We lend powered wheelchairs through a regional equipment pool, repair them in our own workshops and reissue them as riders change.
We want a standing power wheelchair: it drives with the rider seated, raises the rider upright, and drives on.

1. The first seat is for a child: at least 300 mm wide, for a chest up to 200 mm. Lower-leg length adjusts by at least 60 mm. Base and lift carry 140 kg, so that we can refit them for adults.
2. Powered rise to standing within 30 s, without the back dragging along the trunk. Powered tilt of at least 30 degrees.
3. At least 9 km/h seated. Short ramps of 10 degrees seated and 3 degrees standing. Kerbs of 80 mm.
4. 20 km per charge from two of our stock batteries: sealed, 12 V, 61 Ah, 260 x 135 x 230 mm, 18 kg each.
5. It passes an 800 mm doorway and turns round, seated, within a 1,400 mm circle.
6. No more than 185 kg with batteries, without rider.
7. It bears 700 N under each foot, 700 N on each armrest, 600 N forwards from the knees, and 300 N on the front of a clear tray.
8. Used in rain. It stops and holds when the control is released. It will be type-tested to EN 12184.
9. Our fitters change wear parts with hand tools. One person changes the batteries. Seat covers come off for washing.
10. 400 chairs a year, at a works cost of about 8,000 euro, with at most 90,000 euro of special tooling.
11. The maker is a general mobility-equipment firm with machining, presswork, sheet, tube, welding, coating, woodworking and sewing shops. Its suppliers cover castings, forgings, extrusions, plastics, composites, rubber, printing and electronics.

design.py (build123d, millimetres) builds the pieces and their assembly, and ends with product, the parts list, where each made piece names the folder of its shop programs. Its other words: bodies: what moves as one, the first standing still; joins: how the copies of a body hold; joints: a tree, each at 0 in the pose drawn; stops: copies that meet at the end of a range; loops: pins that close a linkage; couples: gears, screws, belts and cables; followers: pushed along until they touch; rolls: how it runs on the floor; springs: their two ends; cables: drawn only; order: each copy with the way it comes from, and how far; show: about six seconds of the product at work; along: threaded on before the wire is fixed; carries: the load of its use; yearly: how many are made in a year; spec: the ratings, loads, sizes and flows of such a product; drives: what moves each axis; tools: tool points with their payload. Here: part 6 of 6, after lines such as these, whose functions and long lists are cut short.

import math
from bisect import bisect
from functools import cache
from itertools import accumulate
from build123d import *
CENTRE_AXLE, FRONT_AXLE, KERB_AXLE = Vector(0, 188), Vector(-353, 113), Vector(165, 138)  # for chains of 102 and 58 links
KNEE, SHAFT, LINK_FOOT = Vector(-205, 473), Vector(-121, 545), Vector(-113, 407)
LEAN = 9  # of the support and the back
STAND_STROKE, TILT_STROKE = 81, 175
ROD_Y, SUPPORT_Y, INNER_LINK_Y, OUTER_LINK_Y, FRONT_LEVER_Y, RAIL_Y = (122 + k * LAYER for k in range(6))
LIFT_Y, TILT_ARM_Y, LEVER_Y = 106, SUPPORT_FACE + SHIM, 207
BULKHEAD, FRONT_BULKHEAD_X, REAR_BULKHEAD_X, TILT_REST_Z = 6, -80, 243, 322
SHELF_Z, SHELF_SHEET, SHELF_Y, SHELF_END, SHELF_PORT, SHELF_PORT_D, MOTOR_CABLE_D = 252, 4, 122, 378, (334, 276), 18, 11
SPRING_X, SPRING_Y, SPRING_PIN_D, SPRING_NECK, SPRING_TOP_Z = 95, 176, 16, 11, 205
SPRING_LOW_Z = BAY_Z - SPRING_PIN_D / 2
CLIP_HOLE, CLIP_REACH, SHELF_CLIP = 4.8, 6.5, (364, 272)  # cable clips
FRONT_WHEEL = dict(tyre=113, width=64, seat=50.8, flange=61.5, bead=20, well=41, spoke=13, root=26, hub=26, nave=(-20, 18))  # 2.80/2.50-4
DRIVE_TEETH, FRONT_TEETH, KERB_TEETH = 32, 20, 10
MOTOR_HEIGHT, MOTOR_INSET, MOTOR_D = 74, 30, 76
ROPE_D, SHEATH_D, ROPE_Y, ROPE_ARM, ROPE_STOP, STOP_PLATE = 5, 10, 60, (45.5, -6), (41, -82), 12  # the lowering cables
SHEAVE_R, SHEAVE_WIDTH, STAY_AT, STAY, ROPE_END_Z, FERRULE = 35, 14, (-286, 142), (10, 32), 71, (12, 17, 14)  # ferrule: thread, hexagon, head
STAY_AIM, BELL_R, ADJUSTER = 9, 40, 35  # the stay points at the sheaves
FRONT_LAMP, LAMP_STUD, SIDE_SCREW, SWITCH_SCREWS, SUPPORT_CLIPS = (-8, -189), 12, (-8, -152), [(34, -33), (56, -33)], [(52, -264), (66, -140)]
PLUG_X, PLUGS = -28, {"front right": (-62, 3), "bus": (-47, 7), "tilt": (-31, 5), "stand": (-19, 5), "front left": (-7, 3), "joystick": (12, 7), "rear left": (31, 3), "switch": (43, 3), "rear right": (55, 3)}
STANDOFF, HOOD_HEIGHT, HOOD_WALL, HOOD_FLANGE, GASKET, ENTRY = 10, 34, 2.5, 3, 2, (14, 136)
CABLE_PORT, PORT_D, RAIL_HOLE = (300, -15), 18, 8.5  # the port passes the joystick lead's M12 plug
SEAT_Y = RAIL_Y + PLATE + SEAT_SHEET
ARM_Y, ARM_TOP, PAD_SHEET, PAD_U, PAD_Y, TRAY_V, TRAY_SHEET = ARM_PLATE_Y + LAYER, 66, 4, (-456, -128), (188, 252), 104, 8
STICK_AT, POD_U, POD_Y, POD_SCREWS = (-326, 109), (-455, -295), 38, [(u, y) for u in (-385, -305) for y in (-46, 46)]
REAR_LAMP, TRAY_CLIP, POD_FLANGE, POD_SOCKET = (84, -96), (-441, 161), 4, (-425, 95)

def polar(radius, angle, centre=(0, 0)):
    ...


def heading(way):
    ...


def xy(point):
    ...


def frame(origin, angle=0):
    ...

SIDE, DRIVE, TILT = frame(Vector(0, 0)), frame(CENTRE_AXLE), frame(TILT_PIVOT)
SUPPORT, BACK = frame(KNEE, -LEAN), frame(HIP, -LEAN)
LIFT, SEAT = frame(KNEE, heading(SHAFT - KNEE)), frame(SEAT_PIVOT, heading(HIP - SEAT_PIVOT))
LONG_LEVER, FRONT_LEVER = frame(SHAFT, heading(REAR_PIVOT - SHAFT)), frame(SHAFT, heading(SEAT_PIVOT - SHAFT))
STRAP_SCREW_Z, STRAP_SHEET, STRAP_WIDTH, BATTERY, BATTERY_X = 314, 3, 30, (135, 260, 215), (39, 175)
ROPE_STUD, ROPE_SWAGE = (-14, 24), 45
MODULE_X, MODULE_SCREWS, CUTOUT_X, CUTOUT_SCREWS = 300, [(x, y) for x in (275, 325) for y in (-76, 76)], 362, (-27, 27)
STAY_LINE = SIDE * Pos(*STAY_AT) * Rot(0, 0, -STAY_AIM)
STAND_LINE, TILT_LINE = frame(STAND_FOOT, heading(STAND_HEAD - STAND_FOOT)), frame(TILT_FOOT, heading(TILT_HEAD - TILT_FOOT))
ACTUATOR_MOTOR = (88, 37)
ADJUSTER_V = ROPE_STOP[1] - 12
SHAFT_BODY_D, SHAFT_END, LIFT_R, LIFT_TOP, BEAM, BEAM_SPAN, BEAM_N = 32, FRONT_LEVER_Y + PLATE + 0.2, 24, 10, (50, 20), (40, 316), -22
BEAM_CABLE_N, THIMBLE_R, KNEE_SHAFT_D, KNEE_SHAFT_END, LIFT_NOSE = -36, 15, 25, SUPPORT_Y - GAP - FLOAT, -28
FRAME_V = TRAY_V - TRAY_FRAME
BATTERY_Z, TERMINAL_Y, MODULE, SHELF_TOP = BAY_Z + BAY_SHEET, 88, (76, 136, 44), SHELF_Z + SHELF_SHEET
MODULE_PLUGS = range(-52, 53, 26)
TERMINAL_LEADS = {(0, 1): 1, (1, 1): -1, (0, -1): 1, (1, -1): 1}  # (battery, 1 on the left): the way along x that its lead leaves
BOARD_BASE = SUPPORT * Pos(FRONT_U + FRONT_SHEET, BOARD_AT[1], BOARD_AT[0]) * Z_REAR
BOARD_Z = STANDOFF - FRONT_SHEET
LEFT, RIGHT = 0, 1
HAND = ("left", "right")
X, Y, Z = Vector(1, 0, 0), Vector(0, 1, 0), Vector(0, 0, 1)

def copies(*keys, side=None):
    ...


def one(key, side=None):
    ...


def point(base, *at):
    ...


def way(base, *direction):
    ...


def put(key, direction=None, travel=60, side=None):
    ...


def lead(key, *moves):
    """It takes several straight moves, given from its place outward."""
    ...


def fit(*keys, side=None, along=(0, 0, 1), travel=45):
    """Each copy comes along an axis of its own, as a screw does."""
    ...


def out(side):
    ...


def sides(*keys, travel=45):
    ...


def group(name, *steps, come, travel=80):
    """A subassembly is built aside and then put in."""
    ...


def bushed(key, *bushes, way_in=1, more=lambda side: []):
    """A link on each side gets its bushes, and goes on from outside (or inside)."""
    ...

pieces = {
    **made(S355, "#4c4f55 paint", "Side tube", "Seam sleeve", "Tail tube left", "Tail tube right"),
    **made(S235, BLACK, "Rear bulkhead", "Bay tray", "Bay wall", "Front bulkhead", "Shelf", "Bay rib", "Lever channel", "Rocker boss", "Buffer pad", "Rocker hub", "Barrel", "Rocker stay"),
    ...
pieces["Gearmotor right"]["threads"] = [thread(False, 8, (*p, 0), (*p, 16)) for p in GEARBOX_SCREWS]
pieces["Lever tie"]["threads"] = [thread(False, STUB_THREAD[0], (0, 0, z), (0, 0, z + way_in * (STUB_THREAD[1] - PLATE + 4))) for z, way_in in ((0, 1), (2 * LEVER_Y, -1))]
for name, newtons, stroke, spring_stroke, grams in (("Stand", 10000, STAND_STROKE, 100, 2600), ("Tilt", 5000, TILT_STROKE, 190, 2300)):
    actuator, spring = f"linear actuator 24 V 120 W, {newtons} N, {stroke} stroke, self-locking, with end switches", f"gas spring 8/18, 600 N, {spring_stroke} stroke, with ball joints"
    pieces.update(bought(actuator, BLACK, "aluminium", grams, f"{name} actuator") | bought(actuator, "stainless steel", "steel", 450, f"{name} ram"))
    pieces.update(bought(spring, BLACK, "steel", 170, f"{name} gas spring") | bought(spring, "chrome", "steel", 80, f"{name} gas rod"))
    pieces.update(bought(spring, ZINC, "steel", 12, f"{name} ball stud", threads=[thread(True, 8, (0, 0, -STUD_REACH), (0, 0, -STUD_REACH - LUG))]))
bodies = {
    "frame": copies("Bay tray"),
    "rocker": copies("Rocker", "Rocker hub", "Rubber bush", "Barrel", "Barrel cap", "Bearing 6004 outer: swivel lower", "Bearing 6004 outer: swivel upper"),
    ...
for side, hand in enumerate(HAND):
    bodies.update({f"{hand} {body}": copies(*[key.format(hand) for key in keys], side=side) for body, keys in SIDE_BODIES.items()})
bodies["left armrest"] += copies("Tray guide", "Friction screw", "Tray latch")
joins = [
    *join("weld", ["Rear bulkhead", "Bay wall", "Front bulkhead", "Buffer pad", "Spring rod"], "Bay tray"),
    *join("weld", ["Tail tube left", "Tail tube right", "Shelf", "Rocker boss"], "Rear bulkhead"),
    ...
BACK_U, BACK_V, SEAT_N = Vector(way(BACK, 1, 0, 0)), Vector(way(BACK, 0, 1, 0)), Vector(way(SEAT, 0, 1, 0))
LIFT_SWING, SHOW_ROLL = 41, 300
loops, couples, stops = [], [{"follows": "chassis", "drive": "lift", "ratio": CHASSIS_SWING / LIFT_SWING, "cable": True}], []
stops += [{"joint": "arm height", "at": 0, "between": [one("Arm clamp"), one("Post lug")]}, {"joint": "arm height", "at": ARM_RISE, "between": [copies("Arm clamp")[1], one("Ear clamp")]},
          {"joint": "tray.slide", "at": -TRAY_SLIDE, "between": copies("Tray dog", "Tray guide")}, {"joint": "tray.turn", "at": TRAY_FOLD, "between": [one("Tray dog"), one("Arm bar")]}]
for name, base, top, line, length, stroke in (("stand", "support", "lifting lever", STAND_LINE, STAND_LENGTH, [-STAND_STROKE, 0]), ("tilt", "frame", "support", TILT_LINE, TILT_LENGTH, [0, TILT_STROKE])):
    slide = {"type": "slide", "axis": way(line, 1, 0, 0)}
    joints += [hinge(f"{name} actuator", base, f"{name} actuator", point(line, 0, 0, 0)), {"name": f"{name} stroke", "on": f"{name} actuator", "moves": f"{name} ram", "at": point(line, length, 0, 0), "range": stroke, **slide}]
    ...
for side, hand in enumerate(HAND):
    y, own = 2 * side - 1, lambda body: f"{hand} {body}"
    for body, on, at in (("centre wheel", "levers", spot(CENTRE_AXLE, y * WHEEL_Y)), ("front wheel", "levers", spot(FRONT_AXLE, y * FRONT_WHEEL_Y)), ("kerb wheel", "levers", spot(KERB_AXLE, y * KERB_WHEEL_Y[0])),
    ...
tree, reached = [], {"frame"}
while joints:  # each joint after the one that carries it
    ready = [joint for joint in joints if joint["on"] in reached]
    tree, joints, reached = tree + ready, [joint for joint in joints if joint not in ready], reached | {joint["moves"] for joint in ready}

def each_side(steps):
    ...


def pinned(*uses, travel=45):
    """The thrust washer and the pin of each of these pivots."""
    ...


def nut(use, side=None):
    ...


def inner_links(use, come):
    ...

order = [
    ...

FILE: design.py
    *inner_links("inside", lambda s: X), *inner_links("outside", out), *put("Thrust washer: nose inside", X, 200), *lead("Thrust washer: link inside", X * 35, Z * 50, X * 150),
    *sides("Thrust washer: nose outside"), *fit("Nose pin", along=(0, 0, -1)), *fit("Clip: nose", along=(-1, 0, 0), travel=20),

    *bushed("Outer link", "Pivot bush: outer link", more=lambda s: nut("tail", s)), *sides("Thrust washer: link outside"), *fit("Link pin", along=(0, 0, -1), travel=50), *fit("Clip: link", along=(-1, 0, 0), travel=20), *fit("Shaft spacer"),
    *bushed("Front lever", "Shaft bush: front lever", "Pivot bush: tail", more=lambda s: nut("seat", s)), *pinned("tail"), *fit("Shaft cap", "Countersunk screw M8x16: shaft"),
    *bushed("Rear lever", "Pivot bush: rear", more=lambda s: nut("hip", s) + put(["Guide foot", "Guide eye"], -out(s), 30, s) + put("Guide bar", BACK_V, 90, s) + fit("Guide pin", side=s)), *pinned("rear"),
    *each_side(lambda s: put(["Lamp: rear", "Lamp lens: rear"], out(s), 20, s)),
    *bushed("Seat rail", "Pivot bush: seat", "Pivot bush: hip"), *pinned("seat", "hip"),
    # posts, arm carrier and ears are welded and coated each by itself, and then slid together
    *each_side(lambda s: group(f"{HAND[s]} post", put("Post", side=s), put("Post lug", -BACK_V, side=s), nut("rod head", s), put("Lower ear", out(s), side=s),
                               fit("Liner: lower", side=s, along=(0, 0, -1), travel=110), fit("Liner: upper", side=s, travel=110), come=BACK_V, travel=295)),
    *group("arm carrier", put("Back tube"), [{"put": [clamp], "from": list(BACK_V * come), "travel": 20} for clamp, come in zip(copies("Arm clamp"), (-1, 1) * 2)], sides("Arm plate"), nut("armrest"), come=BACK_V, travel=280),
    *each_side(lambda s: group(f"{HAND[s]} ear", put("Ear clamp", side=s), put("Ear", -BACK_U, 20, s), come=BACK_V)), *fit("Cap screw M6x25"),
    *bushed("Back rod", "Pivot bush: rod foot", "Pivot bush: rod head", way_in=-1), *pinned("rod foot", "rod head"),
    # seat
    *put("Seat plate", SEAT_N), *fit("Button screw M6x10: seat"), *fit("Cable bush: seat", along=(0, 0, -1)),
    *group("seat cushion", put("Seat cushion"), fit("Seat cover", travel=110), put("Cover nose", Vector(way(SEAT, -1, 0, 0))), fit("Seat base", "Seat zip", "Cushion tape: seat", along=(0, 0, -1)), come=SEAT_N),
    *fit("Reflector"), *put(["Belt", "Belt plate"], SEAT_N, 330), *fit("Button screw M8x16: belt"),
    *sides("Guard bar"), *fit("Countersunk screw M6x35", "Cap screw M6x35"),
    *each_side(lambda s: group(f"{HAND[s]} thigh guard", put("Guard plate", side=s), put(f"Guard pad {HAND[s]}", -out(s)), come=out(s))), *fit("Clamp lever"),
    # back, armrests and tray
    *put("Back shell", -BACK_U), *fit("Rivet nut", travel=15), *put("Edge trim", -BACK_U, 20), *fit("Ear cap", "Button screw M5x16: ear", "Lock nut: ear"), *fit("Washer M5", travel=15),
    *each_side(lambda s: group(f"{HAND[s]} lateral", put("Lateral plate", side=s), fit("Lateral pad: outside", "Lateral pad: inside", side=s), fit("Lateral cover", side=s, along=(-1, 0, 0), travel=115), fit("Lateral hem", side=s, travel=60), come=-BACK_U, travel=120)), *fit("Button screw M5x10: lateral"),
    *put("Head clamp", BACK_U), *fit("Button screw M5x12: headrest"),
    *group("back cushion", put("Back cushion"), fit("Back cover", travel=150), fit("Back base", "Back zip", "Cushion tape: back", along=(0, 0, -1)), come=-BACK_U, travel=200),
    *sides("Chest strap", travel=200), *fit("Button screw M5x12: chest"),
    *put("Head stem", BACK_V, 130), *group("headrest", put("Head slide"), put("Head arm", -BACK_U), fit("Head nut", "Head plug", "Head plate", "Head pad"), come=BACK_V, travel=200),
    *fit("Knob: headrest", "Housing cap", "Countersunk screw M8x20", "Stop screw", "Button screw M5x8: housing"),
    *bushed("Arm bar", "Pivot bush: armrest", more=lambda s: fit("Hinge ring", "Pad plate", side=s) + (put("Tray guide", -Y) if s == LEFT else []) + fit("Pad insert", "Arm pad", "Button screw M4x8: arm pad", "Button screw M5x8: arm", side=s)), *pinned("armrest"),
    *each_side(lambda s: group(f"{HAND[s]} hinge cap", put("Hinge cap", side=s), put("Cap ring: hinge", -out(s), 10, s), come=out(s), travel=20)),
    *group("tray", put("Tray bracket"), fit("Tray frame", "Countersunk screw M6x20", "Cable clip: tray", "Tray rod", "Tray pin: bracket", "Tray", "Button screw M5x16: tray", "Tray rim"),
           put(["Joystick", "Stick"], BACK_V), fit("Button screw M4x12: joystick"), come=-BACK_U, travel=340),
    *put("Tray dog", BACK_U, 15), *fit("Tray pin: dog", "Friction screw", travel=28), *put(["Tray latch", "Latch pin"], Y, 25),
    # supply: the front battery goes down behind its place and slides under the tilt beam
    *put("Power module", Z, 120), *put("Cutout", Z, 120), *fit("Button screw M4x8: shelf"),
    {"put": copies("Battery")[:1], "path": [[50, 0, 0], [0, 0, 280]]}, {"put": copies("Battery")[1:], "from": list(Z), "travel": 280},
    *lead("Battery strap", Y * 45, Z * 26, X * 25, Z * 80), *fit("Terminal boot", travel=20),
    *[{"put": [screw], "path": [[45 * way_out, 0, 0], [0, 0, 100]]} for screw, way_out in zip(copies("Button screw M5x8: strap"), (1, -1))],
    # knee support, lamps and cover
    *group("knee support", put("Knee tube"), put("Knee plate", BACK_U), fit("Knee insert", "Knee pad", "Button screw M6x8"), come=-BACK_U, travel=150), *fit("Knob: knee"), *fit("Knee tube plug", travel=15),
    *each_side(lambda s: put(["Lamp: front", "Lamp lens: front"], out(s), 20, s)),
    *put("Battery cover", Z, 130),
]


def cable(d, finish, *stations):
    """Stations are (body, point) or (body, point, direction); without a direction the cable runs on smoothly."""
    spots = [Vector(station[1]) for station in stations]
    legs = [(b - a).normalized() for a, b in zip(spots, spots[1:])]
    ways = [Vector(station[2]) if len(station) > 2 else before + after for station, before, after in zip(stations, legs[:1] + legs, legs + legs[-1:])]
    return {"d": d, "finish": f"{finish} rubber", "through": [[station[0], list(at), list(on.normalized())] for station, at, on in zip(stations, spots, ways)]}


def on(body, base, *stations, hand=1):
    """Stations (x, y, z) or (x, y, z, direction) in the coordinates of a frame; hand -1 mirrors them to the right side."""
    return [(body, point(base, x, y, hand * z), *[way(base, a, b, hand * c) for a, b, c in heads]) for x, y, z, *heads in stations]


def socket_at(plug):
    """Through the cable entry, into a plug on the seat board."""
    return on("support", BOARD_BASE, *[(PLUG_X, PLUGS[plug][0], z, (0, 0, -1)) for z in (HOOD_HEIGHT + 5, BOARD_Z + 12)])


def module_plug(k, leaving=1):
    return on("frame", SIDE, (MODULE_X - 22, SHELF_TOP + MODULE[2] + 10, -MODULE_PLUGS[k], (0, leaving, 0)))


def terminal(k, side):
    return on("frame", SIDE, (BATTERY_X[k] + 9 * TERMINAL_LEADS[k, side], POST_Z, side * TERMINAL_Y, (1, 0, 0)))


def sheath_way(hand):
    """From the adjuster to the sheath stay, in a loop that leaves an easy bend at the stay when the seat is fully tilted."""
    u = ROPE_STOP[0]
    return [*on("support", SUPPORT, (u, ADJUSTER_V - 5, ROPE_Y, DOWN), (u, ADJUSTER_V - 22, ROPE_Y, DOWN), hand=hand),
            *on("frame", SIDE, *[(*p, ROPE_Y) for p in SHEATH_LOOP], hand=hand), *on("frame", STAY_LINE, (24, 0, ROPE_Y, AHEAD), (5, 0, ROPE_Y, AHEAD), hand=hand)]


SHEATH_LOOP = [(-176, 320), (-154, 302), (-76, 302), (-54, 286), (-43, 250), (-44, 185), (-58, 145), (-85, 130), (-157, 145), (-181, 148)]
POST_Z, UP, DOWN, AHEAD, ASTERN, OUTWARD, INWARD = BATTERY_Z + BATTERY[2] + 8, (0, 1, 0), (0, -1, 0), (-1, 0, 0), (1, 0, 0), (0, 0, 1), (0, 0, -1)
# Supply: two 12 V batteries in series give 24 V; 10 mm2 leads pass the 80 A cut-out to the power module.
# The power module's two 120 A bridges and two brake outputs feed the drive motors (19 A rated, 120 A for 10 s) and their 24 V brakes,
# by one cable each of 2 x 6 mm2 and 2 x 0.5 mm2. It folds the current back as motor and cable warm up.
# Its bus cable carries 24 V at 10 A and CAN to the seat board, and on to the joystick, whose on/off key and released stick cut the drives and close the brakes.
# Both bus leads have 2 x 1.5 mm2 and three signal cores. The 8 A charge comes in at the joystick, loses 0.37 V in its lead, and passes a 10 A fuse on the seat board;
# while the charger is plugged in, neither the drives nor the seat run.
# The seat board makes 3.3 V at 50 mA for its controller, and 12 V for a gate driver. Four relays choose one of the two 5 A actuators and its direction, behind a fuse and a master relay.
# A MOSFET in their return ramps the motor up and down in 0.5 s at 20 kHz, so the relays switch at no current; an amplifier reads the shunt, and a comparator on its output ends each pulse at 7 A.
# The on/off key feeds the master relay's coil by a core of its own, so it stops the seat whatever the controller does.
# One input reads the limit switch, and an accelerometer on the board reads the tilt, with the slope.
# The seat neither rises while tilted nor tilts while raised; either slows the chair, and beyond 20 degrees of tilt it doesn't drive.
cables = [
    cable(7, "black", *terminal(0, 1), *terminal(1, 1)),
    cable(7, "red", *terminal(0, -1), *on("frame", SIDE, (130, POST_Z, -108, ASTERN), (255, POST_Z, -108, ASTERN), (292, 288, -106), (332, 264, -106, ASTERN), (*SHELF_CLIP, SHELF_SHEET + CLIP_REACH - SHELF_Y, ASTERN), (394, 272, -80), (CUTOUT_X, 274, -20, OUTWARD))),
    cable(7, "red", *on("frame", SIDE, (CUTOUT_X, 274, 20, OUTWARD), (366, 304, 48, UP), (313, 346, 30, AHEAD)), *module_plug(1, -1)),
    cable(7, "black", *terminal(1, -1), *on("frame", SIDE, (217, 316, -72), (248, 341, -39, (3, 0, 2))), *module_plug(3, -1)),
    cable(PLUGS["bus"][1], "black", *module_plug(2), *on("frame", SIDE, (251, 336, 10, (-3, 0, 1)), (186, 311, 46), (0, 309, 73, AHEAD), (-49, 297, 78), (-52, 211, 84), (-100, 175, 98)),
          *on("support", SUPPORT, (80, -296, 121, AHEAD), (*SUPPORT_CLIPS[0], SUPPORT_Y - CLIP_REACH, UP)), *socket_at("bus")),
    cable(5, "black", *on("tilt actuator", TILT_LINE, (ACTUATOR_MOTOR[0] + 22, -ACTUATOR_MOTOR[1], 88, ASTERN)), *on("frame", SIDE, (-78, 241, 92), (-60, 318, 100), (-102, 357, 100, AHEAD)), *on("support", SUPPORT, (90, -165, 100)), *socket_at("tilt")),
    cable(5, "black", *on("stand actuator", STAND_LINE, (84, 22, 21, OUTWARD)), *on("support", SUPPORT, (33, -197, 44), (57, -202, 80, OUTWARD)), *socket_at("stand")),
    cable(3, "black", *on("support", SUPPORT, (SWITCH_SCREWS[1][0] + 4, SWITCH_SCREWS[1][1], LIFT_Y + 5, ASTERN), (74, -48, 110, DOWN), (60, -112, 108)), *socket_at("switch")),
    cable(3, "black", *on("support", SUPPORT, (*FRONT_LAMP, SUPPORT_Y, INWARD), (3, -189, 121, ASTERN), (28, -190, 122, ASTERN), (38, -191, 111, INWARD)), *socket_at("front left")),
    cable(3, "black", *on("support", SUPPORT, (*FRONT_LAMP, -SUPPORT_Y, OUTWARD), (-6, -200, -110), (-4, -232, -60), (8, -230, 0), (27, -226, 36), (32, -236, 64), (42, -245, 88, OUTWARD)), *socket_at("front right")),
    # The joystick's lead hangs in a loop, for the tray's slide and fold and the armrest's height and flip; its spare length lies between the cushion and the thigh guard.
    cable(PLUGS["joystick"][1], "black", *on("tray", BACK, (*POD_SOCKET, POD_Y - 8, OUTWARD), (-432, 92, 80), (TRAY_CLIP[0], FRAME_V - CLIP_REACH, TRAY_CLIP[1], OUTWARD), (-443, 64, 184, DOWN)), *on("left armrest", SIDE, (-566, 1110, 200), (-481, 992, 200)),
          *on("seat", SEAT, (163, 190, 137), (140, 150, 173), (94, 138, 176.5, AHEAD), (66, 110, 176.5, DOWN), (94, 82, 176.5, ASTERN), (228, 82, 177, ASTERN), (266, 62, 179), (277, 25, 202),
              (*CABLE_PORT, SEAT_Y + 2, INWARD), (*CABLE_PORT, RAIL_Y - 2, INWARD), (266, 5, 128), (175, -14, 96), (165, -80, 95)),
          *on("left long lever", LONG_LEVER, (247, -70, 92), (220, -97, 96), (180, -50, 98), (60, -36, 98)), *on("support", SUPPORT, (108, 20, 96), (82, -76, 100), (*SUPPORT_CLIPS[1], SUPPORT_Y - CLIP_REACH, DOWN)), *socket_at("joystick")),
]
for side, hand in enumerate((1, -1)):
    cables += [
        cable(MOTOR_CABLE_D, "black", *module_plug(4 * side), *on("frame", SIDE, (315, 346, 55, ASTERN), (352, 310, 68, (0, -5, 2)), (*SHELF_PORT, SHELF_Y - 2, OUTWARD), hand=hand), *on("levers", DRIVE, (288, MOTOR_HEIGHT, LEVER_Y - MOTOR_INSET, AHEAD), hand=hand)),
        cable(3, "black", *on(f"{HAND[side]} rear lever", BACK, (*REAR_LAMP, FRONT_LEVER_Y, INWARD), (90, -104, 144), hand=hand),
              *on(f"{HAND[side]} long lever", LONG_LEVER, (365, -30, 146), (342, -34, 121), (BEAM_SPAN[1] + 4, BEAM_CABLE_N, 121, AHEAD), (BEAM_SPAN[0] - 4, BEAM_CABLE_N, 121, AHEAD), (10, -44, 110), hand=hand), *on("support", SUPPORT, (104, 0, 104), (88, -80, 92), hand=hand),
              *(socket_at("rear left"), on("support", SUPPORT, (96, -112, -50), (98, -118, 20), (70, -127, 84)) + socket_at("rear right"))[side]),
        # The lowering cable is a lined control cable: its sheath runs from the adjuster to the stay, and its rope draws the lever tie back by a sheave.
        cable(ROPE_D, "black", *on("lifting lever", LIFT * Pos(*ROPE_ARM) * Rot(0, 0, -heading(SHAFT - KNEE) - LEAN), (0, -THIMBLE_R, ROPE_Y, DOWN), hand=hand), *on("support", SUPPORT, (ROPE_STOP[0], ADJUSTER_V + ADJUSTER, ROPE_Y, DOWN), hand=hand),
              *sheath_way(hand), *on("frame", STAY_LINE, (-STAY[0], 0, ROPE_Y, AHEAD), hand=hand),
              *on("levers", frame(FRONT_AXLE), *[(*xy(polar(SHEAVE_R, angle)), ROPE_Y, tuple(polar(1, angle + 90))) for angle in (90, 150, 210, 270)], hand=hand),
              *on("frame", SIDE, (FRONT_BULKHEAD_X - ROPE_STUD[1] - ROPE_SWAGE, ROPE_END_Z, ROPE_Y, ASTERN), (FRONT_BULKHEAD_X - ROPE_STUD[1] - 4, ROPE_END_Z, ROPE_Y, ASTERN), hand=hand)),
        cable(SHEATH_D, "black", *sheath_way(hand)),
    ]

product = {
    "name": "Standing power wheelchair",
    "yearly": 400,
    "pieces": pieces,
    "bodies": bodies,
    "joins": joins,
    "joints": tree,
    "loops": loops,
    "couples": couples,
    "stops": stops,
    "followers": [{"joint": "limit switch", "between": [one("Switch plunger"), one("Lift plate")], "toward": 1}],
    "springs": [{"copy": one("Return spring", side), "from": ["frame", [SPRING_X, y, SPRING_LOW_Z]], "to": ["levers", [SPRING_X, y, SPRING_TOP_Z]]} for side, y in enumerate((-SPRING_Y, SPRING_Y))],
    "rolls": {"along": list(-X), "wheels": [[f"{hand} {wheel}", one(tyre_name, side)] for side, hand in enumerate(HAND) for wheel, tyre_name in (("front wheel", "Front tyre"), ("caster", "Caster tyre"))]},
    "drives": [
        # Ramps and kerbs are taken on short-time current, as on all such chairs: 10 degrees ask 55 N m and 53 A, an 80 mm kerb 125 N m.
        *[{"joint": f"{hand} centre wheel", "by": [one(f"Gearmotor {hand}"), one("Drive shaft", side)], "rated": 20, "peak": 130, "speed": 900, "brake": True} for side, hand in enumerate(HAND)],
        # Lifting 140 kg takes 10.2 kN and tilting it 4.7 kN; each actuator's two gas springs give 1.2 kN of that.
        {"joint": "stand stroke", "by": copies("Stand actuator", "Stand ram"), "rated": 10000, "peak": 12000, "speed": 3.2, "brake": True},
        {"joint": "tilt stroke", "by": copies("Tilt actuator", "Tilt ram"), "rated": 5000, "peak": 6000, "speed": 6.5, "brake": True},
    ],
    "tools": [{"on": one("Seat plate"), "at": point(SEAT, 280, 160, 0), "payload_kg": 140}],
    "cables": cables,
    "order": order,
    "show": [
        {"move": {"roll": SHOW_ROLL, **{f"{hand} centre wheel": -math.degrees(SHOW_ROLL / FRONT_WHEEL["tyre"]) * FRONT_TEETH / DRIVE_TEETH for hand in HAND}}, "seconds": 1.2},
        {"move": {"stand stroke": -STAND_STROKE}, "seconds": 2},
        {"move": {"tilt stroke": TILT_STROKE}, "seconds": 1},
        {"move": {"tilt stroke": 0}, "seconds": 1},
        {"move": {"stand stroke": 0}, "seconds": 2},
    ],
    "carries": [{"on": copies("Seat plate"), "newtons": 1400}],
    "spec": {"size": [None, 650, 1640], "grams": 185000, "volts": 24,
             "loads": [*[{"on": one(f"Footplate {hand}"), "newtons": 700, "way": list(-Z)} for hand in HAND], {"on": one("Knee tube"), "newtons": 600, "way": list(-X)}, *[{"on": pad_plate, "newtons": 700, "way": list(-Z)} for pad_plate in copies("Pad plate")],
                       {"on": one("Tray"), "newtons": 300, "way": list(-Z), "at": point(BACK, -600, TRAY_V + TRAY_SHEET, 0)}]},
}
